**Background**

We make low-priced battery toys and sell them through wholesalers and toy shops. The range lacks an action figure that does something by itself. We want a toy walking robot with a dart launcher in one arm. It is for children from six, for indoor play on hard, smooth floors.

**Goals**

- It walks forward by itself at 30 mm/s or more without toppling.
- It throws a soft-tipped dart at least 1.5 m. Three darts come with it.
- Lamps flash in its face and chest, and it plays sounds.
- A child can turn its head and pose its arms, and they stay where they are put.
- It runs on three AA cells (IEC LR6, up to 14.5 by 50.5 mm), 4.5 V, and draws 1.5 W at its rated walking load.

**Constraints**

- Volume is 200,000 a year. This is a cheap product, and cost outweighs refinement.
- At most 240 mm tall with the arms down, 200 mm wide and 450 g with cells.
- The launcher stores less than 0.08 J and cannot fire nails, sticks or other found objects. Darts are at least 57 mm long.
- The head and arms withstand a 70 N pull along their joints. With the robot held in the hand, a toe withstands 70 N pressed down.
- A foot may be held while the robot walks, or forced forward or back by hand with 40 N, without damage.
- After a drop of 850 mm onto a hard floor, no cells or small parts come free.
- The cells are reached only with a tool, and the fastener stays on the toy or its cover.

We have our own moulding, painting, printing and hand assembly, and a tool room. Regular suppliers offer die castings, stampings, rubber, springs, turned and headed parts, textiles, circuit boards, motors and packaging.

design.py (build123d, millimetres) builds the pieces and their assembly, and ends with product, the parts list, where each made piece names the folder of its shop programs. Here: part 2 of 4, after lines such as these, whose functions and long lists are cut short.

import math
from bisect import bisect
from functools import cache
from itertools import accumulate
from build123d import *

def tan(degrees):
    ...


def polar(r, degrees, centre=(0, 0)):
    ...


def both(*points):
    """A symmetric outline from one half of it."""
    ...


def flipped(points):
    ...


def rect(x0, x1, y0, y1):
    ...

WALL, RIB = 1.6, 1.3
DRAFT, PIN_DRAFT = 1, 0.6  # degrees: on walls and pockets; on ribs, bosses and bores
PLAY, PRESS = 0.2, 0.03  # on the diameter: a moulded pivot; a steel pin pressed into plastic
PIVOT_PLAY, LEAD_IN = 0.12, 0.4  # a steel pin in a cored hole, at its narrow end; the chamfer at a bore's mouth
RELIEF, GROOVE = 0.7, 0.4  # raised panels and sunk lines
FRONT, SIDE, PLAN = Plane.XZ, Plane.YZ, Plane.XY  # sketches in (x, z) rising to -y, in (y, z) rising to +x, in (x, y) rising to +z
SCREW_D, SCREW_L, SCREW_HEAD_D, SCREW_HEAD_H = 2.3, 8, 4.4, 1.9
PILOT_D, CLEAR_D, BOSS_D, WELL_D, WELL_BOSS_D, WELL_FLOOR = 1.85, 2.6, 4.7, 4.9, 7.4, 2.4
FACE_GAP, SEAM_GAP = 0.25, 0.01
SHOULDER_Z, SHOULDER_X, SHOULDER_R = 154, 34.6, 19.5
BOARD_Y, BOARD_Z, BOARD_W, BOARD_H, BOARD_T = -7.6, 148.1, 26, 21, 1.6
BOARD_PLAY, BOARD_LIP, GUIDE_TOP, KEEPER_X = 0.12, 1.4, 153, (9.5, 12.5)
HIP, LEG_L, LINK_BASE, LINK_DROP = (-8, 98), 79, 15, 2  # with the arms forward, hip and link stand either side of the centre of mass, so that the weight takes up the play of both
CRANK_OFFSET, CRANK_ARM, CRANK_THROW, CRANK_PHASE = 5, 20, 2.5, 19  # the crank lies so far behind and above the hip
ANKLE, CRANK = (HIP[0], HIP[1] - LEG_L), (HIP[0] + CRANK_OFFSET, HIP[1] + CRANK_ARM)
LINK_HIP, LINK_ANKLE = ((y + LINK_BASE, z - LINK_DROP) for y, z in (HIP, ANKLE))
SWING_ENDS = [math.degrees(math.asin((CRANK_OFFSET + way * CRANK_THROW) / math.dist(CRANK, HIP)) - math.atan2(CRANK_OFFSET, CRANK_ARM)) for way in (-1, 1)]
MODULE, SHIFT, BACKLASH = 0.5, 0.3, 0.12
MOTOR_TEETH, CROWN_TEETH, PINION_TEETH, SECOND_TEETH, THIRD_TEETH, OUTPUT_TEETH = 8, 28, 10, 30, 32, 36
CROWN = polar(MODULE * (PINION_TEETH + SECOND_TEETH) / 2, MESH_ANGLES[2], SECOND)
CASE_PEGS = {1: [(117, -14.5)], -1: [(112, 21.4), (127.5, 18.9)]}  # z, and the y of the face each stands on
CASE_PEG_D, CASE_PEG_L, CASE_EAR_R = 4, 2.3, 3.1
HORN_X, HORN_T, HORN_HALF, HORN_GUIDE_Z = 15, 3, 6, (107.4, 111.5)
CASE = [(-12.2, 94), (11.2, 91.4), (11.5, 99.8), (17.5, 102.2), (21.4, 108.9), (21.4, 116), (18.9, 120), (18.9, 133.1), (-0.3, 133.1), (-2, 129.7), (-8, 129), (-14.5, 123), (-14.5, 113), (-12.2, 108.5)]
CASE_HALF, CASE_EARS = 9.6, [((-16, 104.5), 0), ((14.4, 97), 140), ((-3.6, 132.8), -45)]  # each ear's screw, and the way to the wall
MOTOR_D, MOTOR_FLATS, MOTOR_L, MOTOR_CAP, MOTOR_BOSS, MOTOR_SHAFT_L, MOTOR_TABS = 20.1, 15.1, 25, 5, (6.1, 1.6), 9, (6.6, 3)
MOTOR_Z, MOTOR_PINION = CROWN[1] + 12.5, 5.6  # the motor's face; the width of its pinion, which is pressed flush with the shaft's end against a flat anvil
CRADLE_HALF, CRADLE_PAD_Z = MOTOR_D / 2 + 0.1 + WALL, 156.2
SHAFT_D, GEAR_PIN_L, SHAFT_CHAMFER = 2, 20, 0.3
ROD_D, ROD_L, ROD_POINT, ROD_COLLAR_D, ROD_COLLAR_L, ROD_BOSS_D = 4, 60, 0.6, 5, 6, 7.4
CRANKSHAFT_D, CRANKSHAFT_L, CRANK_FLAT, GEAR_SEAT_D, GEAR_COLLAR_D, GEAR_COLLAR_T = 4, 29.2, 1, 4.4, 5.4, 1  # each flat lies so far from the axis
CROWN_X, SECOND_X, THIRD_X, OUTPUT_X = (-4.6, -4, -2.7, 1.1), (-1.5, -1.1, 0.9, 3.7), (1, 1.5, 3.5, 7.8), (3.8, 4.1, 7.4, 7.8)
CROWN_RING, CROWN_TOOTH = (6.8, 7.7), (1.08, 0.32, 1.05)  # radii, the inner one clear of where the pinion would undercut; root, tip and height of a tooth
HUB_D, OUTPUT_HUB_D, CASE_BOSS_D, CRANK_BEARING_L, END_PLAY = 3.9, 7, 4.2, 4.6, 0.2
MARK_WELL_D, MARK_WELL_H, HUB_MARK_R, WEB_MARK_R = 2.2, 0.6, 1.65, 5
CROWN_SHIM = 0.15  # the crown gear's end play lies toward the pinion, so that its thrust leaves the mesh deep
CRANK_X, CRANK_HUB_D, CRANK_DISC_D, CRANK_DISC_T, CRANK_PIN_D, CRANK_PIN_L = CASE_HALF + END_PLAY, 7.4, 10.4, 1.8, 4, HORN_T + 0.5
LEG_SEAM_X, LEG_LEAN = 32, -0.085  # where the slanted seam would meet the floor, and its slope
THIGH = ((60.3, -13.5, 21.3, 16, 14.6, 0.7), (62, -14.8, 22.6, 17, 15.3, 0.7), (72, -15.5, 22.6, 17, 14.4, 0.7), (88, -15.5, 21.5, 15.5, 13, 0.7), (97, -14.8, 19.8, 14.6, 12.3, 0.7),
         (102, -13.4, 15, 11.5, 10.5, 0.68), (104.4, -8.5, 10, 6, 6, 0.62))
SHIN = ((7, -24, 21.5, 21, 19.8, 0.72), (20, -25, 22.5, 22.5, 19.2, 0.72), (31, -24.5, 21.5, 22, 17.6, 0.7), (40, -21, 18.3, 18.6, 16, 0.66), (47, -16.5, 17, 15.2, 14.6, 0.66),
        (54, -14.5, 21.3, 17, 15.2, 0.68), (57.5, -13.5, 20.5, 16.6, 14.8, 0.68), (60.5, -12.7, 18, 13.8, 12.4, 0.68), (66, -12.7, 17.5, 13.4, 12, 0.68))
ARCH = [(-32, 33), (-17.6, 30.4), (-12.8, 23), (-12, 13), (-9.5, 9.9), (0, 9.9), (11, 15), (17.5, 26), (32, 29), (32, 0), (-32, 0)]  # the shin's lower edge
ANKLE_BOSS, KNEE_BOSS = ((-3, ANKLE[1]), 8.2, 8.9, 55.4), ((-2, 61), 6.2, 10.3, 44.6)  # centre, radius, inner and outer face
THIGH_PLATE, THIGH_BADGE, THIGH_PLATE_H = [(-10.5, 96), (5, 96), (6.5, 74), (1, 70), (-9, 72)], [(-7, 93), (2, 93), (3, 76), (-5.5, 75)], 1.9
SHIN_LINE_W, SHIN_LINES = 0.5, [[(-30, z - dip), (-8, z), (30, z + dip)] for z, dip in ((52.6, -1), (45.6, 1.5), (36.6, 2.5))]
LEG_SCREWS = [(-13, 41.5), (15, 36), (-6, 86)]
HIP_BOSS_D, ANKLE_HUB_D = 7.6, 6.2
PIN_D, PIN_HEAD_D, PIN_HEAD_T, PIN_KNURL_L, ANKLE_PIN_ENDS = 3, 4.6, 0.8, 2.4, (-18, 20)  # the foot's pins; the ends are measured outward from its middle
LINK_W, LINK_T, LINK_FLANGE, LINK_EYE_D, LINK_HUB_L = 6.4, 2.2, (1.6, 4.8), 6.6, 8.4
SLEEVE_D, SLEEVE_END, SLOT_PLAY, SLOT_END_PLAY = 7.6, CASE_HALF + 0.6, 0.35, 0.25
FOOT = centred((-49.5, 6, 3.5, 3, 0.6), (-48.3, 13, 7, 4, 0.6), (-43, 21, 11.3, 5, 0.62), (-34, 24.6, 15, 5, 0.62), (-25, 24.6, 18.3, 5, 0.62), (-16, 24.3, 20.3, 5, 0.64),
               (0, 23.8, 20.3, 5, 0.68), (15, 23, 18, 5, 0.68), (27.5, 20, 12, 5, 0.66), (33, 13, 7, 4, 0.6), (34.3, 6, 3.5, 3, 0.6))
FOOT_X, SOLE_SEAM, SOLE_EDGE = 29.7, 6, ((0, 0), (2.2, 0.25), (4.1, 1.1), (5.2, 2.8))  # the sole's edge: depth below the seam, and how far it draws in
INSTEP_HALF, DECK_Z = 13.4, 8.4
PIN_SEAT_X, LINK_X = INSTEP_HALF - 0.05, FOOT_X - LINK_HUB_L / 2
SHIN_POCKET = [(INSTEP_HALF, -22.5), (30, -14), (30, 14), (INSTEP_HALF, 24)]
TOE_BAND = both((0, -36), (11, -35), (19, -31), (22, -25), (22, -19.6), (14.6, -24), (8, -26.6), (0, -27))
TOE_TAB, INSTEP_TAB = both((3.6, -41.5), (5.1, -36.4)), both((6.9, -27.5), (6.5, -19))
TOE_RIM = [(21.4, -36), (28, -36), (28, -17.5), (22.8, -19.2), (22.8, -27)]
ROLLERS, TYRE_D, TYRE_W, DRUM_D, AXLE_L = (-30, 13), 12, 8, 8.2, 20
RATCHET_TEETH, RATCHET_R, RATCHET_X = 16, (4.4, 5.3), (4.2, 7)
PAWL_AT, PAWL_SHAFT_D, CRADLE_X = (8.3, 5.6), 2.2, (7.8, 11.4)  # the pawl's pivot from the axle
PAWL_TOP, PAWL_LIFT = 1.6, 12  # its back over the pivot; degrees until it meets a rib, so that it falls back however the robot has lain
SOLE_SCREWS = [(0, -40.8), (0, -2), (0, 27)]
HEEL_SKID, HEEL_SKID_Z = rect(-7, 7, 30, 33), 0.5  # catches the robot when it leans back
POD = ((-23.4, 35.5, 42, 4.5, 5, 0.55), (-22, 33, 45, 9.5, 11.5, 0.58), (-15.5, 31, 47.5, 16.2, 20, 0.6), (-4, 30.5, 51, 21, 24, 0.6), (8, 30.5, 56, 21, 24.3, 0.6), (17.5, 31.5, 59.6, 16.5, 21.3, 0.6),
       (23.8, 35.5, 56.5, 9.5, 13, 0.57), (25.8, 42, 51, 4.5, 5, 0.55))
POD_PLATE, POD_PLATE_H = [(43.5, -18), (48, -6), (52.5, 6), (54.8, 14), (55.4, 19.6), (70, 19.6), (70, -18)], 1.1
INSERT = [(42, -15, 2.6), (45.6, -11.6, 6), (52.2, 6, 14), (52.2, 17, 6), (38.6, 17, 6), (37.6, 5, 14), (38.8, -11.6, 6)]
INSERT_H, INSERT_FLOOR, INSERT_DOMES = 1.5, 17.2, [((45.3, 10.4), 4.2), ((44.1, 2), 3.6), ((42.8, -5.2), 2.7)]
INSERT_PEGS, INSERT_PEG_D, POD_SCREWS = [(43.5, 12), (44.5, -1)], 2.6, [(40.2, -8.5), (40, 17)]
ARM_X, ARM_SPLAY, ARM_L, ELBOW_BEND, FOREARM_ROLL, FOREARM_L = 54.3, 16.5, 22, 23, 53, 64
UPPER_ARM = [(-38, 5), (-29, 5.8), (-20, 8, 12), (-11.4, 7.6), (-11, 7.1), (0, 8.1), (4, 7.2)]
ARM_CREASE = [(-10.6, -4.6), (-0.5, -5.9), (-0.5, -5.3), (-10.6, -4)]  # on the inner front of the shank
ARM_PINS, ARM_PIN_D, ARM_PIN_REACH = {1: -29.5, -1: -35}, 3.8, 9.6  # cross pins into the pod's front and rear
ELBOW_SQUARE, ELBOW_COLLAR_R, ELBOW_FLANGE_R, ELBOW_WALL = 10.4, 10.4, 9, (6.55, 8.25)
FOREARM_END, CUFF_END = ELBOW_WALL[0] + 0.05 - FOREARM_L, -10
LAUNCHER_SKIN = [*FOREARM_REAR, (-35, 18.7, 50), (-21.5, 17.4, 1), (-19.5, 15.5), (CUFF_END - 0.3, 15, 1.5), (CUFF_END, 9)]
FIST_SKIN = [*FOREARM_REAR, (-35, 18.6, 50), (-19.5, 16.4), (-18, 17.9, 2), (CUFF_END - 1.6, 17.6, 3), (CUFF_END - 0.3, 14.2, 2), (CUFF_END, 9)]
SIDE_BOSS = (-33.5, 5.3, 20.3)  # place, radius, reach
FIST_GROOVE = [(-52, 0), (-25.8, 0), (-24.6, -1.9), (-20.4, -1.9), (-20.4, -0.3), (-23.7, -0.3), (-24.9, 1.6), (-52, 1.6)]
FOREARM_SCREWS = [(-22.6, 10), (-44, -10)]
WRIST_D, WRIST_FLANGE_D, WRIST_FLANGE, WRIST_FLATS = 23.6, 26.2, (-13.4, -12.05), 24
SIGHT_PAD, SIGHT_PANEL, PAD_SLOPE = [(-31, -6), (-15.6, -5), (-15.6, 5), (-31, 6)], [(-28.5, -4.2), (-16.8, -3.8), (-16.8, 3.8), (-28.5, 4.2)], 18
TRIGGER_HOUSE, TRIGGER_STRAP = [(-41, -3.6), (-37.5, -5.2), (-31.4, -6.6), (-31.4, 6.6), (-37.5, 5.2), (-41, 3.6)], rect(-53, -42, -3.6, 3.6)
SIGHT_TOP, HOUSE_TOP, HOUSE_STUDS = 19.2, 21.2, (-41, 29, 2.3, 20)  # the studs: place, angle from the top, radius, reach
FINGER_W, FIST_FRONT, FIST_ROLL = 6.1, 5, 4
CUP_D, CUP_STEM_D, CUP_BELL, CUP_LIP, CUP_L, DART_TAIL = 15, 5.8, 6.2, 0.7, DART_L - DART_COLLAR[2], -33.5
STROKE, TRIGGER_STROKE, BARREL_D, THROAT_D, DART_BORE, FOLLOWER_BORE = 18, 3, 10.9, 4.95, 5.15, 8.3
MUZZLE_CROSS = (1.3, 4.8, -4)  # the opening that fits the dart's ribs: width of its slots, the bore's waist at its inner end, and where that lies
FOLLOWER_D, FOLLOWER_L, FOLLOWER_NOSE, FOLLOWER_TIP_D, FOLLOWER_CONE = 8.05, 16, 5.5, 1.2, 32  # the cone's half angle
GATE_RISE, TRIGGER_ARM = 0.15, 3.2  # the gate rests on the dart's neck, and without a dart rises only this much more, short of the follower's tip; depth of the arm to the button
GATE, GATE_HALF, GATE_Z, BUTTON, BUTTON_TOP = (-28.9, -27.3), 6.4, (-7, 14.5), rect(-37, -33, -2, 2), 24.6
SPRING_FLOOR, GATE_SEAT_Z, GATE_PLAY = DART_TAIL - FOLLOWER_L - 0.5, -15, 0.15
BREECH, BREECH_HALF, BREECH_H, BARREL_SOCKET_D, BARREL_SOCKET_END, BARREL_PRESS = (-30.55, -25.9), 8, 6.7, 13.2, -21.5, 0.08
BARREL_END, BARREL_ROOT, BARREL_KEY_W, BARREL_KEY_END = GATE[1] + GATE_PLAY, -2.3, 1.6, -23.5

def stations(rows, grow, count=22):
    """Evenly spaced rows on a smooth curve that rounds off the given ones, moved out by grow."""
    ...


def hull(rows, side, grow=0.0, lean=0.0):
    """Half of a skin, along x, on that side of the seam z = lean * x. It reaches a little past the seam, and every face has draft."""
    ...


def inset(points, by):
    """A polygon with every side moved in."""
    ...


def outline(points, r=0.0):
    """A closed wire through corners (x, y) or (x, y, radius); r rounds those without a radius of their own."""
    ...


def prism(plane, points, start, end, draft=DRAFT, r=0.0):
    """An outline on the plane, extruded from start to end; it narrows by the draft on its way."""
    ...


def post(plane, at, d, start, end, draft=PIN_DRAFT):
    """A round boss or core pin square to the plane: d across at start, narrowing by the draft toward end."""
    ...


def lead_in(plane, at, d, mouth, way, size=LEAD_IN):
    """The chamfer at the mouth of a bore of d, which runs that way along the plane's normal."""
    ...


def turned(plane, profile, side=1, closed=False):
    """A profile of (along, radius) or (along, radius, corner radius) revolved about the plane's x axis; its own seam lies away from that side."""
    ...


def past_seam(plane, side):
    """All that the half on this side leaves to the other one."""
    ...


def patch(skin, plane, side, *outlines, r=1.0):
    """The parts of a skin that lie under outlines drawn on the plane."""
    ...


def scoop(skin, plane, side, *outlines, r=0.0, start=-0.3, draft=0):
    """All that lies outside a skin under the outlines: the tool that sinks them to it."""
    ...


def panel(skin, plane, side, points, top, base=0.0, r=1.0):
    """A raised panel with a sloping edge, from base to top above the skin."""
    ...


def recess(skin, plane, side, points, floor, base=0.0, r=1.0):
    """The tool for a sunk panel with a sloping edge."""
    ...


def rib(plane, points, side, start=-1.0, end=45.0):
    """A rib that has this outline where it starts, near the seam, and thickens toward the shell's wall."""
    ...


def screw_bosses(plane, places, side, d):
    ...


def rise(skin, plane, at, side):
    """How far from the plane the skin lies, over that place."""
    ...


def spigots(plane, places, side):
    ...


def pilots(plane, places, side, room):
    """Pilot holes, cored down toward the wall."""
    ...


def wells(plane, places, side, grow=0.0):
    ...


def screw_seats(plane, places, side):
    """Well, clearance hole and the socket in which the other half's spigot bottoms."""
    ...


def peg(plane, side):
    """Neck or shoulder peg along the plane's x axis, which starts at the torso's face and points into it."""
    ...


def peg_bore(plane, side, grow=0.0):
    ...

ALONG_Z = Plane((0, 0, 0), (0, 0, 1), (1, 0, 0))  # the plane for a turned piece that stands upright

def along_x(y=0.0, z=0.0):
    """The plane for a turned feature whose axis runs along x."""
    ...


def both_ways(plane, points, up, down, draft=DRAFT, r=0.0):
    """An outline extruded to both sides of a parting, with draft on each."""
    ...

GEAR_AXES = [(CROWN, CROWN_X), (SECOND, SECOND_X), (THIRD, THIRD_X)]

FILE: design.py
CRADLE_FRONT, CRADLE_REAR = (CROWN[0] + way * (MOTOR_FLATS / 2 + 1.55) for way in (-1, 1))


def gear_face(count, shift):
    """Involute teeth, pressure angle 20 degrees, with one tooth on the x axis."""
    pitch, angle = MODULE * count / 2, math.radians(20)
    base, root, tip = pitch * math.cos(angle), pitch - MODULE * (1.25 - shift), pitch + MODULE * (shift + (0.85 if shift > 0 else 1))
    involute = lambda r: math.tan(a := math.acos(base / max(r, base))) - a
    half = lambda r: math.degrees((MODULE * (math.pi / 2 + 2 * shift * math.tan(angle)) - BACKLASH / 2) / (2 * pitch) + involute(pitch) - involute(r))
    edges = []
    for k in range(count):
        left, right = ([polar(r, 360 * k / count + way * half(r)) for r in (root, (root + 2 * tip) / 3, tip)] for way in (-1, 1))
        edges += [Edge.make_three_point_arc(*left), Edge.make_line(left[2], right[2]), Edge.make_three_point_arc(*right[::-1]),
                  Edge.make_line(right[0], polar(root, 360 * (k + 1) / count - half(root)))]
    return Face(Wire(edges))


def teeth(count, shift, start, end):
    return Solid.extrude(Pos(0, 0, start) * gear_face(count, shift), (0, 0, end - start))


def mark_well(r, face, way):
    """The well for a gate mark, which goes that way into a gear's face."""
    return post(PLAN, (r, 0), MARK_WELL_D, face, face + way * MARK_WELL_H, 10)


def compound_gear(count, faces):
    hub, back, front, end = faces
    with BuildPart() as gear:
        add([teeth(count, -SHIFT, back, front), teeth(PINION_TEETH, SHIFT, front, end), post(PLAN, (0, 0), HUB_D, back, hub, 0)])
        Cylinder((SHAFT_D + 0.12) / 2, 40, mode=Mode.SUBTRACT)
        add(mark_well(HUB_MARK_R, hub, 1), mode=Mode.SUBTRACT)
    return gear.part


def make_second_gear():
    return compound_gear(SECOND_TEETH, SECOND_X)


def make_third_gear():
    return compound_gear(THIRD_TEETH, THIRD_X)


def make_crown_gear():
    hub, back, front, end = CROWN_X
    (inner, outer), (root, tip, high) = CROWN_RING, CROWN_TOOTH
    tooth = prism(SIDE, both((root / 2, front - 0.01), (tip / 2, front + high)), inner, outer - 0.05, 0)
    with BuildPart() as gear:
        add([post(PLAN, (0, 0), 2 * outer, back, front, 0), teeth(PINION_TEETH, SHIFT, front, end), post(PLAN, (0, 0), HUB_D, back, hub, 0)])
        with PolarLocations(0, CROWN_TEETH):
            add(tooth)
        Cylinder((SHAFT_D + 0.12) / 2, 40, mode=Mode.SUBTRACT)
    return gear.part


def make_output_gear():
    hub, back, front, end = OUTPUT_X
    with BuildPart() as gear:
        add([teeth(OUTPUT_TEETH, -SHIFT, back, front), post(PLAN, (0, 0), OUTPUT_HUB_D, back, hub, 0), post(PLAN, (0, 0), OUTPUT_HUB_D, front, end, 0)])
        Cylinder((GEAR_SEAT_D - PRESS) / 2, 40, mode=Mode.SUBTRACT)
        add([lead_in(PLAN, (0, 0), GEAR_SEAT_D - PRESS, hub, 1, SHAFT_CHAMFER), mark_well(WEB_MARK_R, front, -1)], mode=Mode.SUBTRACT)
    return gear.part


def make_motor_pinion():
    with BuildPart() as pinion:
        add(teeth(MOTOR_TEETH, SHIFT, 0, MOTOR_PINION))
        Cylinder((SHAFT_D - PRESS) / 2, 40, mode=Mode.SUBTRACT)
        add(lead_in(PLAN, (0, 0), SHAFT_D - PRESS, MOTOR_PINION, -1, SHAFT_CHAMFER), mode=Mode.SUBTRACT)
    return pinion.part


def pointed(d, start, end, *between, point=SHAFT_CHAMFER):
    """The profile (along, radius) of a length of wire with both ends chamfered, and with what is upset between them."""
    r = d / 2
    return [(start, r - point), (start + point, r), *between, (end - point, r), (end, r - point)]


def crankshaft_profile():
    r, seat, collar, (start, _, end, _) = CRANKSHAFT_D / 2, GEAR_SEAT_D / 2, GEAR_COLLAR_D / 2, OUTPUT_X
    return pointed(CRANKSHAFT_D, -CRANKSHAFT_L / 2, CRANKSHAFT_L / 2, (start - GEAR_COLLAR_T, r), (start - GEAR_COLLAR_T, collar), (start, collar), (start, seat), (end, seat), (end + LEAD_IN, r))


def make_crankshaft():
    """Hardened. The output gear stops on a collar, on a raised knurl that passes no bearing; opposite flats set the cranks half a turn apart, and their shoulders stop them."""
    with BuildPart() as shaft:
        add(turned(ALONG_Z, crankshaft_profile()))
        add([prism(PLAN, rect(way * CRANK_FLAT, way * CRANKSHAFT_D, -CRANKSHAFT_D, CRANKSHAFT_D), way * CRANK_X, way * CRANKSHAFT_L, 0) for way in (1, -1)], mode=Mode.SUBTRACT)
    return shaft.part


def rod_profile():
    collar = pointed(ROD_COLLAR_D, -ROD_COLLAR_L / 2, ROD_COLLAR_L / 2)
    return pointed(ROD_D, -ROD_L / 2, ROD_L / 2, (-ROD_COLLAR_L / 2, ROD_D / 2), *collar, (ROD_COLLAR_L / 2, ROD_D / 2), point=ROD_POINT)


def make_pivot_rod():
    """Carries both legs, or both links; hardened. Only its collar is knurled, and is pressed to the floor of a seat in the right half of the gearbox."""
    with BuildPart() as rod:
        add(turned(ALONG_Z, rod_profile()))
    return rod.part


def crank_bore(grow=0.0):
    """A D through the whole hub, with a lead-in all round; its flat lies toward the pin."""
    r, flat, face = CRANKSHAFT_D / 2 - PRESS + grow, CRANK_FLAT - PRESS + grow, HORN_X - 0.2
    round_bore = turned(ALONG_Z, [(CRANK_X - 0.1, r + SHAFT_CHAMFER + 0.1), (CRANK_X + SHAFT_CHAMFER, r), (face, r)])
    return round_bore - prism(FRONT, [(flat + SHAFT_CHAMFER + 0.2, CRANK_X - 0.2), (5, CRANK_X - 0.2), (5, face + 1), (flat, face + 1), (flat, CRANK_X + SHAFT_CHAMFER)], -5, 5, 0)


def make_crank():
    face = HORN_X - 0.2
    with BuildPart() as crank:
        add([post(PLAN, (0, 0), CRANK_DISC_D, face - CRANK_DISC_T, face, DRAFT), post(PLAN, (0, 0), CRANK_HUB_D, face - CRANK_DISC_T, CRANK_X),
             post(PLAN, (CRANK_THROW, 0), CRANK_PIN_D, face, face + CRANK_PIN_L, 0)])
        chamfer(crank.edges().group_by(Axis.Z)[-1], LEAD_IN)
        add(crank_bore(), mode=Mode.SUBTRACT)
    return crank.part


def case_form(side, grow=0.0):
    """The gear room and the motor's cradle above it."""
    cradle = rect(CRADLE_FRONT, CRADLE_REAR, MOTOR_Z - 1.45, MOTOR_Z + MOTOR_L + 1.6)
    return [prism(SIDE, inset(CASE, -grow), (grow / 4 - 0.2) * side, (CASE_HALF + grow) * side, PIN_DRAFT, 3 + grow),
            prism(SIDE, inset(cradle, -grow * 1.35 / WALL), (grow / 4 - 0.3) * side, (CRADLE_HALF + grow) * side, PIN_DRAFT, 0.3)]


def motor_ports(side, grow=0.0):
    """Openings for the motor's boss, and for its tabs and rear bearing."""
    axis = Plane((0, CROWN[0], MOTOR_Z), (0, 0, 1), (1, 0, 0))
    return [turned(axis, [(-2.5, MOTOR_BOSS[0] / 2 + 0.05 + grow), (1, MOTOR_BOSS[0] / 2 + 0.05 + grow)], side),
            prism(SIDE, inset(rect(CROWN[0] - 3.4, CROWN[0] + 3.4, MOTOR_Z + MOTOR_L - 1, MOTOR_Z + MOTOR_L + 3), -grow), -side, (MOTOR_TABS[0] + 1.6 + grow) * side)]


GUIDE_X, GUIDE_FRONT, GUIDE_FOOT = BOARD_W / 2 + BOARD_PLAY, BOARD_Y - BOARD_PLAY - RIB, BOARD_Z - BOARD_H / 2 - RIB


def board_guide(side):
    """A plate that stands forward from the cradle's corner, with two lips for the board's edge and a ledge under it."""
    lip, rear = BOARD_W / 2 - BOARD_LIP, BOARD_Y + BOARD_T + BOARD_PLAY
    fork = [(GUIDE_FRONT, GUIDE_FOOT), (rear + RIB, GUIDE_FOOT), (rear + RIB, GUIDE_TOP), (rear + LEAD_IN, GUIDE_TOP), (rear, GUIDE_TOP - 2 * LEAD_IN), (rear, GUIDE_FOOT + RIB),
            (GUIDE_FRONT + RIB, GUIDE_FOOT + RIB), (GUIDE_FRONT + RIB, GUIDE_TOP - 2 * LEAD_IN), (GUIDE_FRONT + RIB - LEAD_IN, GUIDE_TOP), (GUIDE_FRONT, GUIDE_TOP)]
    root = [(-side, CRADLE_FRONT - 0.02), (GUIDE_X * side, CRADLE_FRONT - 0.2), (GUIDE_X * side, CRADLE_FRONT + WALL), (-side, CRADLE_FRONT + WALL)]  # its draft runs with the core
    return [prism(SIDE, rect(GUIDE_FRONT, CRADLE_FRONT + WALL, GUIDE_FOOT, GUIDE_TOP), GUIDE_X * side, (GUIDE_X + RIB) * side, 0), prism(SIDE, fork, GUIDE_X * side, lip * side, 0),
            prism(PLAN, root, GUIDE_FOOT, GUIDE_TOP, 0)]


def rod_seats(side):
    """The rods' collars are pressed into the right half, and lie free in the left; both walls then bear the rods."""
    r, floor = ROD_D / 2 + 0.04, ROD_COLLAR_L / 2
    bore = r + tan(PIN_DRAFT) * (CASE_HALF - floor)
    seat, wide = (ROD_COLLAR_D - PRESS) / 2, ROD_COLLAR_D / 2 + 0.2
    mouth = [(-0.1, seat + LEAD_IN + 0.1), (LEAD_IN, seat), (floor, seat), (floor, bore)] if side < 0 else [(-0.1, wide + 0.05), (floor + 0.2, wide), (floor + 1, bore)]
    return [turned(Plane((0, *at), (side, 0, 0), (0, 0, 1)), [*mouth, (CASE_HALF + 0.1, r)]) for at in (HIP, LINK_HIP)]


def case_half(side):
    inner, screws, bearing = CASE_HALF - WALL, [at for at, _ in CASE_EARS], CRANKSHAFT_D + PIVOT_PLAY
    ends = [(at, faces[-1 if side > 0 else 0] + END_PLAY * side + CROWN_SHIM * (at == CROWN)) for at, faces in GEAR_AXES]
    bearing_end = inner if side > 0 else CRANK_BEARING_L - CASE_HALF
    with BuildPart() as room:
        add(case_form(side, -WALL))
        add([post(SIDE, at, CASE_BOSS_D, x, CASE_HALF * side, -PIN_DRAFT) for at, x in ends if x * side < inner - 0.1], mode=Mode.SUBTRACT)
        add([post(SIDE, at, ROD_BOSS_D, -side, CASE_HALF * side, -PIN_DRAFT) for at in (HIP, LINK_HIP)], mode=Mode.SUBTRACT)
        if side < 0:
            add(post(SIDE, CRANK, ROD_BOSS_D, bearing_end, -CASE_HALF, -PIN_DRAFT), mode=Mode.SUBTRACT)
    with BuildPart() as half:
        add([*case_form(side), *board_guide(side)])
        add([post(SIDE, at, SHAFT_D + 2.6, (CASE_HALF - 0.5) * side, (GEAR_PIN_L / 2 + 0.1 + RIB) * side) for at, _ in ends])  # caps over the gear pins' ends
        for at, way in CASE_EARS:
            add(prism(SIDE * Pos(*at) * Rot(0, 0, way), rect(-CASE_EAR_R, 4.6, -CASE_EAR_R, CASE_EAR_R), -0.1 * side, side * (WELL_FLOOR if side > 0 else SCREW_L - 1), PIN_DRAFT, CASE_EAR_R - 0.2))
        for way, pegs in CASE_PEGS.items():
            add([turned(Plane((0, y, z), (0, -way, 0), (1, 0, 0)), [(-1, CASE_PEG_D / 2), (CASE_PEG_L - 0.4, CASE_PEG_D / 2), (CASE_PEG_L, CASE_PEG_D / 2 - 0.4)], side) for z, y in pegs])
        add(past_seam(SIDE, side), mode=Mode.SUBTRACT)
        add([room.part, *motor_ports(side)], mode=Mode.SUBTRACT)
        add([post(SIDE, at, CASE_BOSS_D, side * 0.5, x, 0) for at, x in ends if x * side < 0])  # a boss that reaches across the seam
        for at, mouth in ends:  # the gear pins lie between two blind holes
            add([post(SIDE, at, SHAFT_D + 0.08, (GEAR_PIN_L / 2 + 0.1) * side, mouth - side, -PIN_DRAFT), lead_in(SIDE, at, SHAFT_D + 0.2, mouth, side, SHAFT_CHAMFER)], mode=Mode.SUBTRACT)
        add([*rod_seats(side), post(SIDE, CRANK, bearing, (CASE_HALF + 0.1) * side, bearing_end - side, -PIN_DRAFT), lead_in(SIDE, CRANK, bearing, bearing_end, side, SHAFT_CHAMFER)], mode=Mode.SUBTRACT)
        if side > 0:
            add(screw_seats(SIDE, screws, side)[len(screws):], mode=Mode.SUBTRACT)
        else:
            add(spigots(SIDE, screws, side))
            add([post(SIDE, at, PILOT_D, 1, -SCREW_L) for at in screws], mode=Mode.SUBTRACT)
    return half.part


def make_gearbox_left():
    return case_half(1)


def make_gearbox_right():
    return case_half(-1)


# ---------------------------------------------------------------- legs and feet

LEG_STATIONS = Plane((LEG_SEAM_X, 0, 0), (0, 0, 1), (1, 0, 0))
LEG_SEAM = Plane((LEG_SEAM_X, 0, 0), (0, 1, 0), (1, 0, -LEG_LEAN))
LEG = SIDE.offset(LEG_SEAM_X)
HORN = [(CRANK[0] + y, z) for y, z in both((HORN_HALF, HIP[1] + 3), (HORN_HALF, CRANK[1] + 7.2))]


def leg_seam_at(z):
    return SIDE.offset(LEG_SEAM_X + LEG_LEAN * z)


def leg_skin(rows, side, grow=0.0):
    return LEG_STATIONS * hull(rows, side, grow, LEG_LEAN)


def leg_boss(boss, side, grow=0.0):
    at, r, *faces = boss
    face = faces[side > 0] + side * grow
    return post(SIDE, at, 2 * (r + grow + 1.75), face - side * 6.5, face, 15)


def leg_form(side, grow=0.0):
    with BuildPart() as form:
        add([leg_skin(THIGH, side, grow), leg_skin(SHIN, side, grow)])
        add(leg_boss(ANKLE_BOSS, side, grow))
    return form.part


def arch(side, grow=0.0):
    return prism(LEG, inset(ARCH, -grow), -7 * side, 30 * side, PIN_DRAFT, 3)


def horn_notch(grow=0.0):
    """Opens the top of the inner half beside the horn, so that the core can form the horn's outer face."""
    return prism(SIDE, inset(rect(CRANK[0] - HORN_HALF - 0.5, CRANK[0] + HORN_HALF + 0.5, HIP[1] + 3.4, CRANK[1] + 9), -grow), LEG_SEAM_X, HORN_X + HORN_T - grow, PIN_DRAFT)


def sleeve_slot(grow=0.0, flare=0.0):
    """The way that the link's sleeve takes through the inner half, from one end of the stride to the other; grown and flared, the rim round it."""
    line, base = -math.degrees(math.atan2(LINK_DROP, LINK_BASE)), math.dist(HIP, LINK_HIP)
    middle = line - sum(SWING_ENDS) / 2
    r = SLEEVE_D / 2 + SLOT_PLAY + grow
    half = base * math.sin(math.radians(SWING_ENDS[1] - SWING_ENDS[0]) / 2) + r - SLOT_PLAY + SLOT_END_PLAY
    return prism(SIDE * Pos(*polar(base, middle, HIP)) * Rot(0, 0, middle), rect(-r, r, -half, half), LINK_X, CASE_HALF, PIN_DRAFT - flare, 0.9 * r)

def leg_wells(grow=0.0):
    return [w for at in LEG_SCREWS for w in wells(leg_seam_at(at[1]), [at], -1, grow)]


@cache
def leg_half(side):
    """The inner (-1) or outer (1) half of the left leg."""
    face = lambda boss: boss[2 + (side > 0)]
    thrust = FOOT_X + side * (INSTEP_HALF + 0.3 + PIN_HEAD_T * (side > 0))
    with BuildPart() as room:
        add(leg_form(side, -WALL))
        add([*(b for at in LEG_SCREWS for b in screw_bosses(leg_seam_at(at[1]), [at], side, BOSS_D if side > 0 else WELL_BOSS_D)),
             *screw_bosses(leg_seam_at(HIP[1]), [HIP], side, HIP_BOSS_D), post(SIDE, ANKLE, ANKLE_HUB_D, thrust, thrust + 15 * side, -PIN_DRAFT)], mode=Mode.SUBTRACT)
        add(prism(SIDE, rect(ANKLE[0] - 0.5, ANKLE[0] + 0.5, ANKLE[1] - 7, ARCH[0][1]), thrust + 0.3 * side, thrust + 15 * side, -PIN_DRAFT), mode=Mode.SUBTRACT)  # web behind the ankle's bearing
        if side < 0:
            add([prism(SIDE, inset(HORN, -0.3), HORN_X + HORN_T - 0.2, 5, -PIN_DRAFT), sleeve_slot(RIB, 2 * PIN_DRAFT)], mode=Mode.SUBTRACT)
    with BuildPart() as half:
        add(leg_form(side))
        add(scoop(leg_skin(SHIN, side, -GROOVE), LEG, side, *([*line, *((y, z + SHIN_LINE_W) for y, z in line[::-1])] for line in SHIN_LINES), start=-7, draft=PIN_DRAFT) - past_seam(LEG_SEAM.offset(-0.3 * side), side), mode=Mode.SUBTRACT)
        add(leg_boss(KNEE_BOSS, side))
        for boss in (ANKLE_BOSS, KNEE_BOSS):  # a sunk ring on each boss
            add(post(SIDE, boss[0], 1.5 * boss[1], face(boss) - side * GROOVE, face(boss) + side, -30) - post(SIDE, boss[0], 1.5 * boss[1] - 1.6, face(boss) - side * 0.5, face(boss) + 2 * side, 30), mode=Mode.SUBTRACT)
        if side > 0:
            add(panel(lambda grow: leg_skin(THIGH, side, grow), LEG, side, THIGH_PLATE, THIGH_PLATE_H, r=3))
            add(scoop(leg_skin(THIGH, side, THIGH_PLATE_H - RELIEF), LEG, side, THIGH_BADGE, r=3), mode=Mode.SUBTRACT)
        else:
            add([prism(SIDE, HORN, HORN_X, HORN_X + HORN_T, 0, 3), post(SIDE, HIP, HIP_BOSS_D - 0.2, HORN_X + 0.5, CASE_HALF + 0.2)])
        add(room.part, mode=Mode.SUBTRACT)
        add([past_seam(LEG_SEAM, side), arch(side)], mode=Mode.SUBTRACT)
        tip = FOOT_X + ANKLE_PIN_ENDS[side > 0]
        cuts = [post(SIDE, ANKLE, PIN_D + PIVOT_PLAY - 0.02, tip + side * (0.6 if side < 0 else 1.5), thrust - side, -PIN_DRAFT), lead_in(SIDE, ANKLE, PIN_D + PLAY, thrust, side)]
        if side > 0:
            add([s for at in LEG_SCREWS for s in spigots(leg_seam_at(at[1]), [at], side)])
            cuts += [post(SIDE, HIP, ROD_D + PIVOT_PLAY, ROD_L / 2 + 0.8, leg_seam_at(HIP[1]).origin.X - 1, -PIN_DRAFT), post(SIDE, HIP, ROD_D - 0.4, ROD_L / 2, rise(leg_skin(THIGH, side, -WALL), SIDE, HIP, side) - 1.2, 3 * DRAFT)]
            cuts += [p for at in LEG_SCREWS for p in pilots(leg_seam_at(at[1]), [at], side, leg_skin(THIGH if at[1] > KNEE_BOSS[0][1] else SHIN, side, -WALL))]
        else:
            reach, slot = CRANK_THROW + CRANK_PIN_D / 2 + 0.3, (CRANK_PIN_D + PLAY) / 2
            pin_slot = rect(CRANK[0] - slot, CRANK[0] + slot, CRANK[1] - reach, CRANK[1] + reach)
            cuts += [horn_notch(), sleeve_slot(), post(SIDE, HIP, ROD_D + PIVOT_PLAY, CASE_HALF, LEG_SEAM_X, -PIN_DRAFT), lead_in(SIDE, HIP, ROD_D + PIVOT_PLAY, CASE_HALF + 0.2, 1),
                     *(c for at in LEG_SCREWS for c in screw_seats(leg_seam_at(at[1]), [at], side)),
                     prism(SIDE, pin_slot, HORN_X - 1, HORN_X + HORN_T + 1, 0, slot - 0.2), prism(SIDE, inset(pin_slot, -LEAD_IN - 0.1), HORN_X - 0.1, HORN_X + LEAD_IN + 0.2, 45, slot - 0.3)]
        add(cuts, mode=Mode.SUBTRACT)
    return half.part


def other_hand(part, about=Plane.YZ):
    with BuildPart() as piece:
        add(part)
        mirror(about=about, mode=Mode.REPLACE)
    return piece.part


def make_left_leg_inner():
    return leg_half(-1)


def make_left_leg_outer():
    return leg_half(1)


def make_right_leg_inner():
    return other_hand(leg_half(-1))


def make_right_leg_outer():
    return other_hand(leg_half(1))


def make_levelling_link():
    """A channel that hangs behind the hip and keeps the sole level."""
    (thick, high), sleeve = LINK_FLANGE, SLEEVE_END - LINK_X
    with BuildPart() as link:
        with BuildSketch():
            with Locations((0, LEG_L / 2)):
                Rectangle(LINK_W, LEG_L)
            Circle(LINK_EYE_D / 2)
            with Locations((0, LEG_L)):
                Circle(SLEEVE_D / 2)
        extrude(amount=LINK_T)
        flange = rect(LINK_W / 2 - thick, LINK_W / 2, 1.5, LEG_L - SLEEVE_D / 2)
        add([post(PLAN, (0, 0), LINK_EYE_D, LINK_T, LINK_HUB_L), post(PLAN, (0, LEG_L), SLEEVE_D, 0, sleeve), *(prism(PLAN, points, LINK_T, high) for points in (flange, flipped(flange)))])
        add([post(PLAN, (0, 0), PIN_D + PIVOT_PLAY, 0, LINK_HUB_L, -PIN_DRAFT), lead_in(PLAN, (0, 0), PIN_D + PLAY, LINK_HUB_L, -1),
             post(PLAN, (0, LEG_L), ROD_D + PIVOT_PLAY, LINK_T, sleeve, -PIN_DRAFT), lead_in(PLAN, (0, LEG_L), ROD_D + 0.5, sleeve, 1)], mode=Mode.SUBTRACT)
    return link.part


def foot_pin_profile(start, end=None):
    """A pin that is pressed into the foot from outside until its collar seats; without an end, the collar is its head."""
    r, head = PIN_D / 2, [(PIN_SEAT_X, PIN_D / 2), (PIN_SEAT_X, PIN_HEAD_D / 2), (PIN_SEAT_X + PIN_HEAD_T, PIN_HEAD_D / 2)]
    return pointed(PIN_D, start, end, *head, (PIN_SEAT_X + PIN_HEAD_T, r)) if end else [(start, r - SHAFT_CHAMFER), (start + SHAFT_CHAMFER, r), *head]


def make_ankle_pin():
    """Knurled only under its collar; the leg turns on its smooth ends."""
    with BuildPart() as pin:
        add(turned(ALONG_Z, foot_pin_profile(*ANKLE_PIN_ENDS)))
    return pin.part


def make_link_pin():
    """Knurled only under its head, so that the link meets smooth wire."""
    with BuildPart() as pin:
        add(turned(ALONG_Z, foot_pin_profile(-PIN_SEAT_X)))
    return pin.part


FOOT_SEAM = PLAN.offset(SOLE_SEAM)
FOOT_PINS = [ANKLE, LINK_ANKLE]


def foot_skin(grow=0.0):
    return Plane((0, 0, SOLE_SEAM), (0, 1, 0), (0, 0, 1)) * hull(FOOT, 1, grow)


def shin_pockets(grow=0.0):
    return [prism(PLAN, inset(points, grow), DECK_Z + grow, 35, -PIN_DRAFT, 3) for points in (SHIN_POCKET, flipped(SHIN_POCKET))]


def foot_pin_cores(hand):
    r, mouth = (PIN_D - PRESS) / 2, INSTEP_HALF - 0.1
    return [turned(Plane((0, *at), (hand, 0, 0), (0, 0, 1)), [(0.5, r), (mouth - LEAD_IN, r), (mouth + 0.1, r + LEAD_IN + 0.1), (45, r + LEAD_IN + 0.1)]) for at in FOOT_PINS]


def cradles():
    """Places (y, z) and diameters of the axles and pawl shafts in a foot."""
    return [((y + dy, TYRE_D / 2 + dz), d) for y in ROLLERS for (dy, dz), d in (((0, 0), SHAFT_D), (PAWL_AT, PAWL_SHAFT_D))]


def make_foot_upper():
    with BuildPart() as room:
        add(foot_skin(-WALL))
        add(shin_pockets(-WALL), mode=Mode.SUBTRACT)
        lane, (back, up) = (LINK_HUB_L / 2 + 0.15, LINK_HUB_L / 2 + 0.15 + RIB), PAWL_AT
        stop = TYRE_D / 2 + up + back * math.sin(math.radians(PAWL_LIFT)) + PAWL_TOP * math.cos(math.radians(PAWL_LIFT))
        ribs = [(rect(*lane, ANKLE[0] - 3, LINK_ANKLE[0] + 3.6), LINK_ANKLE[1] - 3.4), *((rect(*lane, y - 3, y + 5), stop) for y in ROLLERS),  # cheeks for the link, stops over the pawls
                *((rect(CRADLE_X[0], INSTEP_HALF - 0.8, y - 0.8, y + 0.8), z + d / 2 + 0.05) for (y, z), d in cradles())]
        add([*screw_bosses(FOOT_SEAM, SOLE_SCREWS, 1, BOSS_D), *(rib(PLAN, p, 1, z) for points, z in ribs for p in (points, flipped(points)))], mode=Mode.SUBTRACT)
    with BuildPart() as foot:
        add(foot_skin())
        add(panel(foot_skin, FOOT_SEAM, 1, TOE_BAND, RELIEF, r=6))
        add(patch(foot_skin(RELIEF / 2), FOOT_SEAM, 1, TOE_RIM, flipped(TOE_RIM)))
        add(panel(foot_skin, FOOT_SEAM, 1, INSTEP_TAB, 2 * RELIEF))
        add(recess(foot_skin, FOOT_SEAM, 1, TOE_TAB, -GROOVE), mode=Mode.SUBTRACT)
        add(shin_pockets(), mode=Mode.SUBTRACT)
        add(room.part, mode=Mode.SUBTRACT)
        add(past_seam(FOOT_SEAM, 1), mode=Mode.SUBTRACT)
        add(spigots(FOOT_SEAM, SOLE_SCREWS, 1))
        add([*pilots(FOOT_SEAM, SOLE_SCREWS, 1, foot_skin(-WALL)), *foot_pin_cores(1), *foot_pin_cores(-1),
             prism(PLAN, rect(0.1 - LINK_HUB_L / 2 - 0.2, LINK_HUB_L / 2 + 0.1, LINK_ANKLE[0] - 4.9, LINK_ANKLE[0] + 4.9), ANKLE[1] + 2, 35, 0, 0.5)], mode=Mode.SUBTRACT)
    return foot.part


def sole_form(grow=0.0):
    plan = both(*((row[2], row[0]) for row in stations(FOOT, 0)))
    levels = [(depth * (1 + grow / SOLE_EDGE[-1][0]) if k else grow / 4, by * (1 + grow / 4) - grow) for k, (depth, by) in enumerate(SOLE_EDGE)]
    rim = lambda by: [(x * (1 - by / 24), -10 + (y + 10) * (1 - by / 40)) for x, y in plan]
    return Solid.make_loft([Wire(Edge.make_spline([Vector(x, y, SOLE_SEAM - SEAM_GAP - depth) for x, y in rim(by)], periodic=True)) for depth, by in levels])


def cradle_blocks():
    return [prism(PLAN, p, 1.5, z + d / 2 + 0.04, PIN_DRAFT) for (y, z), d in cradles() for points in [rect(*CRADLE_X, y - 2.4, y + 2.4)] for p in (points, flipped(points))]


def make_sole():
    with BuildPart() as sole:
        add([sole_form(), prism(PLAN, HEEL_SKID, SOLE_SEAM - 1.5, HEEL_SKID_Z, 2 * DRAFT, 1)])
        add(sole_form(-WALL) - screw_bosses(FOOT_SEAM, SOLE_SCREWS, -1, WELL_BOSS_D), mode=Mode.SUBTRACT)
        add([post(FOOT_SEAM, at, WELL_BOSS_D - 0.2, -3, -SEAM_GAP) for at in SOLE_SCREWS] + cradle_blocks())
        half = AXLE_L / 2 + 0.2
        slots = [prism(PLAN, rect(-half, half, y - d / 2 - 0.06, y + d / 2 + 0.06), z - d / 2 - 0.06, 15, 0) for (y, z), d in cradles()]
        windows = [prism(PLAN, rect(-TYRE_W / 2 - 0.8, RATCHET_X[1] + 0.5, y - 5.8, y + 5.8), 0, 2.6, 0, 0.6) for y in ROLLERS]
        add([*slots, *windows, *screw_seats(FOOT_SEAM, SOLE_SCREWS, -1)], mode=Mode.SUBTRACT)
    return sole.part


def make_roller():
    """Drum for the tyre, with ratchet teeth at one end."""
    (root, tip), (back, front), end = RATCHET_R, RATCHET_X, CRADLE_X[0] - END_PLAY
    with BuildPart() as roller:
        with BuildSketch(PLAN.offset(back)):
            Polygon(*[p for k in range(RATCHET_TEETH) for a in [90 + 360 * k / RATCHET_TEETH] for p in (polar(root, a + 1), polar(tip, a), polar(tip, a + 3))], align=None)
        extrude(amount=front - back)
        add([post(PLAN, (0, 0), DRUM_D + 0.1, back, -TYRE_W / 2), post(PLAN, (0, 0), HUB_D + 0.4, 0, -end), post(PLAN, (0, 0), HUB_D + 0.4, front, end, 0)])
        add([post(PLAN, (0, 0), SHAFT_D + 0.12, 0, way * 9, -PIN_DRAFT) for way in (1, -1)], mode=Mode.SUBTRACT)
    return roller.part


def make_tyre():
    with BuildPart() as tyre:
        Cylinder(TYRE_D / 2, TYRE_W)
        fillet(tyre.edges().filter_by(GeomType.CIRCLE), 0.5)
        Cylinder(DRUM_D / 2 - 0.1, TYRE_W, mode=Mode.SUBTRACT)
    return tyre.part


def make_pawl():
    """Falls into the ratchet by its own weight; drawn about its pivot."""
    y, z = PAWL_AT
    finger = [(-y - 0.02, RATCHET_R[0] + 0.12 - z), (-y - 0.02, PAWL_TOP), (1.7, PAWL_TOP), (1.7, -1.6), (-2.4, -1.6), (-y + 2.4, RATCHET_R[1] + 0.1 - z)]
    with BuildPart() as pawl:
        add(prism(PLAN, finger, RATCHET_X[0] + 0.2, RATCHET_X[1], 0))
        add([post(PLAN, (0, 0), PAWL_SHAFT_D, RATCHET_X[1] - 1, end * AXLE_L / 2, 0.5) for end in (1, -1)])
    return pawl.part


# ---------------------------------------------------------------- arms

POD_PEG = Plane((SHOULDER_X, 0, 0), (-1, 0, 0), (0, -1, 0))
ARM_AXIS = Vector(math.sin(math.radians(ARM_SPLAY)), 0, -math.cos(math.radians(ARM_SPLAY)))
ELBOW = Vector(ARM_X, 0, 0) + ARM_AXIS * ARM_L
ARM_IN_POD = Plane(ELBOW, ARM_AXIS, (0, -1, 0))
ARM_SHANK = Plane((0, 0, 0), (*polar(1, ELBOW_BEND), 0), (0, 0, 1))  # in the upper arm's own frame, whose x axis is the forearm's


def pod_skin(side, grow=0.0):
    return Plane((0, 0, 0), (0, 0, 1), (0, 1, 0)) * hull(POD, -side, grow)


def pod_form(side, grow=0.0):
    with BuildPart() as form:
        add(pod_skin(side, grow))
        if not grow:
            add(panel(lambda by: pod_skin(side, by), FRONT, side, POD_PLATE, POD_PLATE_H, r=12))
        add(prism(FRONT, rect(20, SHOULDER_X + FACE_GAP - grow, -40, 40), -2 * side, 35 * side, -DRAFT), mode=Mode.SUBTRACT)
    return form.part


def arm_opening(side, grow=0.0):
    return turned(ARM_IN_POD, [(s, r + 0.25 + grow) for s, r in ((UPPER_ARM[0][0] - 0.3, 5), (-29, 5.8), (-21, 7.8), (5, 7.8))], side)


@cache
def pod_half(side):
    """The front (1) or rear (-1) half of the left shoulder pod."""
    pin = ELBOW + ARM_AXIS * ARM_PINS[side]
    with BuildPart() as room:
        add(pod_form(side, -WALL))
        add([*screw_bosses(FRONT, POD_SCREWS, side, BOSS_D if side > 0 else WELL_BOSS_D), post(FRONT, (pin.X, pin.Z), ARM_PIN_D + 2.4, 6 * side, 30 * side, -PIN_DRAFT)], mode=Mode.SUBTRACT)
    with BuildPart() as half:
        add(pod_form(side))
        if side > 0:
            add(prism(FRONT, insert_outline(-0.12), INSERT_FLOOR - 0.05, 30, -PIN_DRAFT) - pod_skin(side, -GROOVE), mode=Mode.SUBTRACT)
        add(peg(POD_PEG, side))
        add(room.part, mode=Mode.SUBTRACT)
        add(past_seam(FRONT, side), mode=Mode.SUBTRACT)
        add([peg_bore(POD_PEG, side), arm_opening(side), post(FRONT, (pin.X, pin.Z), ARM_PIN_D + 0.25, 5 * side, (ARM_PIN_REACH + 1) * side)], mode=Mode.SUBTRACT)
        if side > 0:
            add(spigots(FRONT, POD_SCREWS, side))
            add([*pilots(FRONT, POD_SCREWS, side, pod_skin(side, -WALL)), *(post(FRONT, at, INSERT_PEG_D + 0.06, 14, 30, 0) for at in INSERT_PEGS)], mode=Mode.SUBTRACT)
        else:
            add(screw_seats(FRONT, POD_SCREWS, side), mode=Mode.SUBTRACT)
    return half.part


def make_left_pod_front():
    return pod_half(1)


def make_left_pod_rear():
    return pod_half(-1)


def make_right_pod_front():
    return other_hand(pod_half(1))


def make_right_pod_rear():
    return other_hand(pod_half(-1))


def insert_outline(by):
    return [(x, z, r - by) for x, z, r in inset(INSERT, by)]


@cache
def make_left_insert():
    """The black teardrop: a raised rim round three domes."""
    top = lambda at: rise(pod_skin(1), FRONT, at, 1)
    with BuildPart() as insert:
        add(pod_skin(1, INSERT_H) & prism(FRONT, INSERT, INSERT_FLOOR, 30, PIN_DRAFT))
        add(prism(FRONT, insert_outline(1.4), 4, 35, 0) - pod_skin(1, INSERT_H - 0.35), mode=Mode.SUBTRACT)
        for at, r in INSERT_DOMES:
            foot = Vector(at[0], -top(at), at[1])
            slope = Vector(top((at[0] - 1, at[1])) - top((at[0] + 1, at[1])), -2, top((at[0], at[1] - 1)) - top((at[0], at[1] + 1)))
            add(turned(Plane(foot, slope, slope.cross(Vector(1, 0, 0))), [(-1.5, r + 0.3), (INSERT_H - 0.2, r - 0.2, 1.5), (INSERT_H + 0.45, r / 2, 6), (INSERT_H + 0.6, 0.3)]))
        add(pod_skin(1, 0.06 - GROOVE), mode=Mode.SUBTRACT)
        add([post(FRONT, at, INSERT_PEG_D, top(at) + 0.3, top(at) - 2.9, 0) for at in INSERT_PEGS])
    return insert.part


def make_right_insert():
    return other_hand(make_left_insert())


def upper_arm_cores(grow=0.0):
    """Both draw along the shank: one from the shoulder, one from the elbow's flange."""
    shank, elbow = (post(Plane((x, 0, 0), (0, 0, 1), ARM_SHANK.x_dir), (0, 0), d + 2 * grow, start, end) for x, d, start, end in ((0, 8.4, -60, 8), (ELBOW_WALL[1] + 0.8, 7, 25, -10 - grow)))
    return [shank - past_seam(SIDE.offset(ELBOW_WALL[0] - 2.2 + grow), -1), elbow]


@cache
def make_left_upper_arm():
    outer, inner = ELBOW_WALL
    with BuildPart() as arm:
        add(turned(ARM_SHANK, UPPER_ARM[:-1]))
        add(scoop(turned(ARM_SHANK, [(s, r - 0.3) for s, r in UPPER_ARM[-3:-1]]), ARM_SHANK, -1, ARM_CREASE), mode=Mode.SUBTRACT)
        add(turned(along_x(), [(-4, 6), (-1, 8.2, 6), (outer - 1.9, 8.2), (outer - 1.7, ELBOW_COLLAR_R), (outer - 0.4, ELBOW_COLLAR_R), (outer, 4.8), (inner, 4.8),
                               (inner + 0.3, ELBOW_FLANGE_R), (inner + 1.5, ELBOW_FLANGE_R), (inner + 1.8, 3)]))
        with BuildSketch(SIDE.offset(outer - 1)):  # square neck that keys the forearm
            Rectangle(ELBOW_SQUARE, ELBOW_SQUARE, rotation=FOREARM_ROLL)
        extrude(amount=inner - outer + 2)
        for side, s in ARM_PINS.items():
            pin = Plane(ARM_SHANK.from_local_coords((s, 0, 0)), ARM_SHANK.y_dir * -side, (0, 0, 1))
            add(turned(pin, [(0, ARM_PIN_D / 2), (ARM_PIN_REACH - 0.4, ARM_PIN_D / 2), (ARM_PIN_REACH, ARM_PIN_D / 2 - 0.4)]))
        add(upper_arm_cores(), mode=Mode.SUBTRACT)
    return arm.part


def make_right_upper_arm():
    return other_hand(make_left_upper_arm(), Plane.XY)


def forearm_form(skin, side, grow=0.0):
    moved = inset([corner[:2] for corner in skin] + [(x, -r) for x, r, *_ in reversed(skin)], -grow)
    profile = [(*point, *(max(r + grow, 0.3) for r in corner[2:])) for point, corner in zip(moved, skin)]
    with BuildPart() as form:
        add(turned(along_x(), profile, side))
        if skin is LAUNCHER_SKIN and side > 0:
            add([prism(PLAN, inset(points, -grow), top + grow, 12 + grow, -PAD_SLOPE, 1) for points, top in ((SIGHT_PAD, SIGHT_TOP), (TRIGGER_HOUSE, HOUSE_TOP))])
    return form.part


def forearm_ports(side, grow=0.0):
    """The square hole for the elbow and the round one for the wrist."""
    half = ELBOW_SQUARE / 2 + 0.06 + grow
    return [prism(PLAN, rect(FOREARM_END - 1, FOREARM_END + 3, -half - 0.06, half + 0.06), -side, half * side, PIN_DRAFT),
            turned(along_x(), [(CUFF_END - 3, (WRIST_D + PLAY) / 2 + grow), (CUFF_END + 1, (WRIST_D + PLAY) / 2 + grow)], side)]


def forearm_half(skin, side):
    launcher, (x, r, reach) = skin is LAUNCHER_SKIN, SIDE_BOSS
    screws = FOREARM_SCREWS if launcher else [(x, -y) for x, y in FOREARM_SCREWS]
    gate, bore, socket = sum(GATE) / 2, BARREL_D / 2 + 0.05, BARREL_SOCKET_D / 2 + 0.15
    with BuildPart() as room:
        add(forearm_form(skin, side, -WALL))
        walls = [WRIST_FLANGE[0] - 0.15, *([FOREARM_SCREWS[0][0], BREECH[0] - 0.05, FOREARM_SCREWS[1][0]] if launcher else [])]
        pads = [rect(WRIST_FLANGE[0] - 0.5, CUFF_END, *sorted((way * (WRIST_FLATS / 2 + 0.2), way * 20))) for way in (1, -1)]
        guides = [rect(walls[2] - 0.5, walls[1] - 0.5, *sorted((way * (GATE_HALF + 0.3), way * (GATE_HALF + 0.3 + RIB)))) for way in (1, -1)] if launcher else []
        add([rib(PLAN, points, side) for points in (*(rect(x - RIB, x, -25, 25) for x in walls), *pads)] + [rib(PLAN, points, side, BREECH_H + 0.15) for points in guides], mode=Mode.SUBTRACT)
        add(screw_bosses(PLAN, screws, side, BOSS_D if side > 0 else WELL_BOSS_D), mode=Mode.SUBTRACT)
        add(turned(along_x(), [(SPRING_FLOOR, bore), (gate, bore), (gate, socket), (CUFF_END - 2.5, socket)] if launcher else [(walls[0] - 3, 10), (CUFF_END - 2.5, 10)], side))
        if launcher and side > 0:  # the trigger's arm passes through this notch
            add(prism(PLAN, rect(BUTTON[0][0], gate, -2.5, 2.5), 0, GATE_Z[1] + GATE_RISE))
        if launcher and side < 0:  # seat and peg for the trigger's spring
            add([post(PLAN, (gate, 0), 4.6, GATE_SEAT_Z, -20, -DRAFT), post(PLAN, (gate, 0), 3, GATE_SEAT_Z - 1, GATE_SEAT_Z + 2.5, DRAFT)], mode=Mode.SUBTRACT)
    with BuildPart() as half:
        add(forearm_form(skin, side))
        add([turned(Plane((x, 0, 0), (0, way, 0), (0, 0, 1)), [(16.6, r + 0.7), (reach - 0.4, r, 0.6), (reach - 0.2, r - 1.2), (reach + 0.1, r - 1.5), (reach + 0.4, 0.5)], side) for way in (1, -1)])
        if launcher and side > 0:
            at, angle, stud, top = HOUSE_STUDS
            add([prism(PLAN, SIGHT_PANEL, SIGHT_TOP - 0.5, SIGHT_TOP + 0.9, 30, 0.8), *(Rot(way * angle, 0, 0) * post(PLAN, (at, 0), 2 * stud, top, top - 3, -angle - 2) for way in (1, -1))])
            add(turned(along_x(), [(corner[0], corner[1] + 1.2, *corner[2:]) for corner in skin[1:4]], side) & prism(PLAN, TRIGGER_STRAP, 10, 25, DRAFT))
        elif side > 0:
            add(scoop(forearm_form(skin, side, -GROOVE), PLAN, side, FIST_GROOVE), mode=Mode.SUBTRACT)
        add(room.part, mode=Mode.SUBTRACT)
        add(past_seam(PLAN, side), mode=Mode.SUBTRACT)
        add(forearm_ports(side), mode=Mode.SUBTRACT)
        if side > 0:
            add(spigots(PLAN, screws, side))
            add(pilots(PLAN, screws, side, forearm_form(FIST_SKIN, side, -WALL - 0.5)), mode=Mode.SUBTRACT)
            if launcher:
                add(prism(PLAN, inset(BUTTON, -0.25), HOUSE_TOP - 2.5, HOUSE_TOP + 1, 0), mode=Mode.SUBTRACT)
        else:
            add(screw_seats(PLAN, screws, side), mode=Mode.SUBTRACT)
    return half.part


def make_right_forearm_top():
    return forearm_half(LAUNCHER_SKIN, 1)


def make_right_forearm_bottom():
    return forearm_half(LAUNCHER_SKIN, -1)


def make_left_forearm_top():
    return forearm_half(FIST_SKIN, 1)


def make_left_forearm_bottom():
    return forearm_half(FIST_SKIN, -1)


def wrist_flats():
    return [prism(SIDE, rect(*sorted((way * WRIST_FLATS / 2, way * 20)), -20, 20), WRIST_FLANGE[0] - 1, WRIST_FLANGE[1] + 0.2, 0) for way in (1, -1)]


def fist_core():
    return prism(SIDE, rect(-8.6, 8, -10.2, 10.2), -40, FIST_FRONT - 3, DRAFT, 6.5)


def make_fist():
    """Four fingers folded toward -y under the thumb."""
    (rear, front), wrist, half = WRIST_FLANGE, WRIST_D / 2, 2 * FINGER_W
    with BuildPart() as fist:
        add(turned(Plane((0, 0, 0), (1, 0, 0), (0, 1, 0)), [(rear - 0.14, 6), (rear, WRIST_FLANGE_D / 2), (front - 0.1, WRIST_FLANGE_D / 2), (front, wrist), (-7.5, wrist), (-3, wrist - 2.5)]))
        add([Rot(-FIST_ROLL, 0, 0) * flat for flat in wrist_flats()], mode=Mode.SUBTRACT)
        add(both_ways(FRONT, [(-9, -half + 2), (-4.5, -half - 0.4), (1.5, -half - 0.4), (1.5, half + 0.4), (-4.5, half + 0.4), (-9, half - 2)], 9.6, 10.2, 7, 1))
        for k in range(4):
            z = (k - 1.5) * FINGER_W
            tip, low, high = FIST_FRONT - 0.5 * abs(k - 2), z - FINGER_W / 2 + 0.05, z + FINGER_W / 2 - 0.05
            knuckles = [(tip - 3.6, -8.6), (tip, -5), (tip + 0.6, 0), (tip, 5), (tip - 4.2, 11.2)]
            add(Solid.make_loft([Plane.XZ.offset(y) * outline([(-4, low + by), (x - 0.9, low + by), (x, low + by + 0.9), (x, high - by - 0.9), (x - 0.9, high - by), (-4, high - by)])
                                 for x, y in knuckles for by in [0.035 * abs(y)]], ruled=True))
            add(turned(along_x(0, z), [(tip - 1, 1.9), (tip + 0.9, 1.5), (tip + 1.1, 0.4)]))
        add(prism(FRONT, [(-8.8, 10), (-8.8, -0.5), (-4.4, -1.6), (-4.4, 5.4), (-1.2, 7), (-1.2, 11.4), (-5, 12)], 0, 13, 3.5, 0.8))
        add(fist_core(), mode=Mode.SUBTRACT)
    return fist.part


# ---------------------------------------------------------------- launcher and darts

def cone_at(d):
    """How far behind its tip the follower's cone has this diameter."""
    return (d - FOLLOWER_TIP_D) / 2 / tan(FOLLOWER_CONE)


def barrel_at(x):
    """The radius of the barrel, which tapers toward its free end."""
    return BARREL_D / 2 - 0.15 + 0.25 * (x - BARREL_END) / (BARREL_ROOT - BARREL_END)

def make_muzzle():
    """The black muzzle with the barrel behind it, whose cone stops the follower and whose throat centres the dart. Its cross-shaped opening keeps out round heads over 1.84 mm, but not those of small pins and brads."""
    (rear, front), wrist, stop, end = WRIST_FLANGE, WRIST_D / 2, DART_TAIL + STROKE, BARREL_END
    slot, waist, deep = MUZZLE_CROSS
    with BuildPart() as muzzle:
        add(turned(along_x(), [(0.9, DART_BORE / 2 + 0.5), (0.9, 4.2), (-0.6, 4.8), (-0.6, 9), (0, 9.3), (0, 10.3), (-2.2, 10.7), (-2.6, wrist - 0.3, 0.6), (front, wrist), (front, WRIST_FLANGE_D / 2),
                               (rear, WRIST_FLANGE_D / 2), (rear, wrist - WALL), (-4, wrist - WALL - 0.3), (BARREL_ROOT, 8.6), (BARREL_ROOT, barrel_at(BARREL_ROOT)), (end, barrel_at(end)),
                               (end, FOLLOWER_BORE / 2 + 0.13), (stop - cone_at(FOLLOWER_BORE), FOLLOWER_BORE / 2), (stop - cone_at(THROAT_D), THROAT_D / 2), (deep, waist / 2), (0.3, DART_BORE / 2)], closed=True))
        add([prism(SIDE, rect(*sorted((y * slot / 2, y * 2.8)), *sorted((z * slot / 2, z * 2.8))), deep + 0.05, 0, PIN_DRAFT) for y in (1, -1) for z in (1, -1)])  # four corners that leave the cross open
        add(wrist_flats(), mode=Mode.SUBTRACT)
        half = BARREL_KEY_W / 2 + tan(PIN_DRAFT) * (BARREL_ROOT - BARREL_KEY_END)  # two ribs clock the barrel in the cup and stop it
        add([prism(SIDE, rect(-half, half, way * 4.8, way * BARREL_SOCKET_D / 2), BARREL_ROOT + 0.1, BARREL_KEY_END, PIN_DRAFT) for way in (1, -1)])
        for k in range(6):
            at = polar(6.9, 30 + 60 * k)
            add(post(SIDE, at, 3.2, -1, 0.5, 5))
            add(post(SIDE, at, 1.3, 0.6, -0.5, 5), mode=Mode.SUBTRACT)
    return muzzle.part


def cup_bore():
    """What the cup's slide forms: the room for follower and spring round the spring's peg, and the socket for the barrel."""
    seat, mouth = lambda x: barrel_at(x) - BARREL_PRESS / 2, BARREL_SOCKET_END
    return turned(along_x(), [(SPRING_FLOOR + 10.5, 0), (SPRING_FLOOR + 10.5, 1.2), (SPRING_FLOOR + 9.5, 1.9), (SPRING_FLOOR, 2.1), (SPRING_FLOOR, FOLLOWER_BORE / 2 - 0.01), (sum(GATE) / 2, FOLLOWER_BORE / 2 + 0.2),
                              (sum(GATE) / 2, seat(sum(GATE) / 2)), (mouth - LEAD_IN, seat(mouth - LEAD_IN)), (mouth + 0.1, seat(mouth) + LEAD_IN + 0.1), (mouth + 20, seat(mouth) + 1), (mouth + 20, 0)])
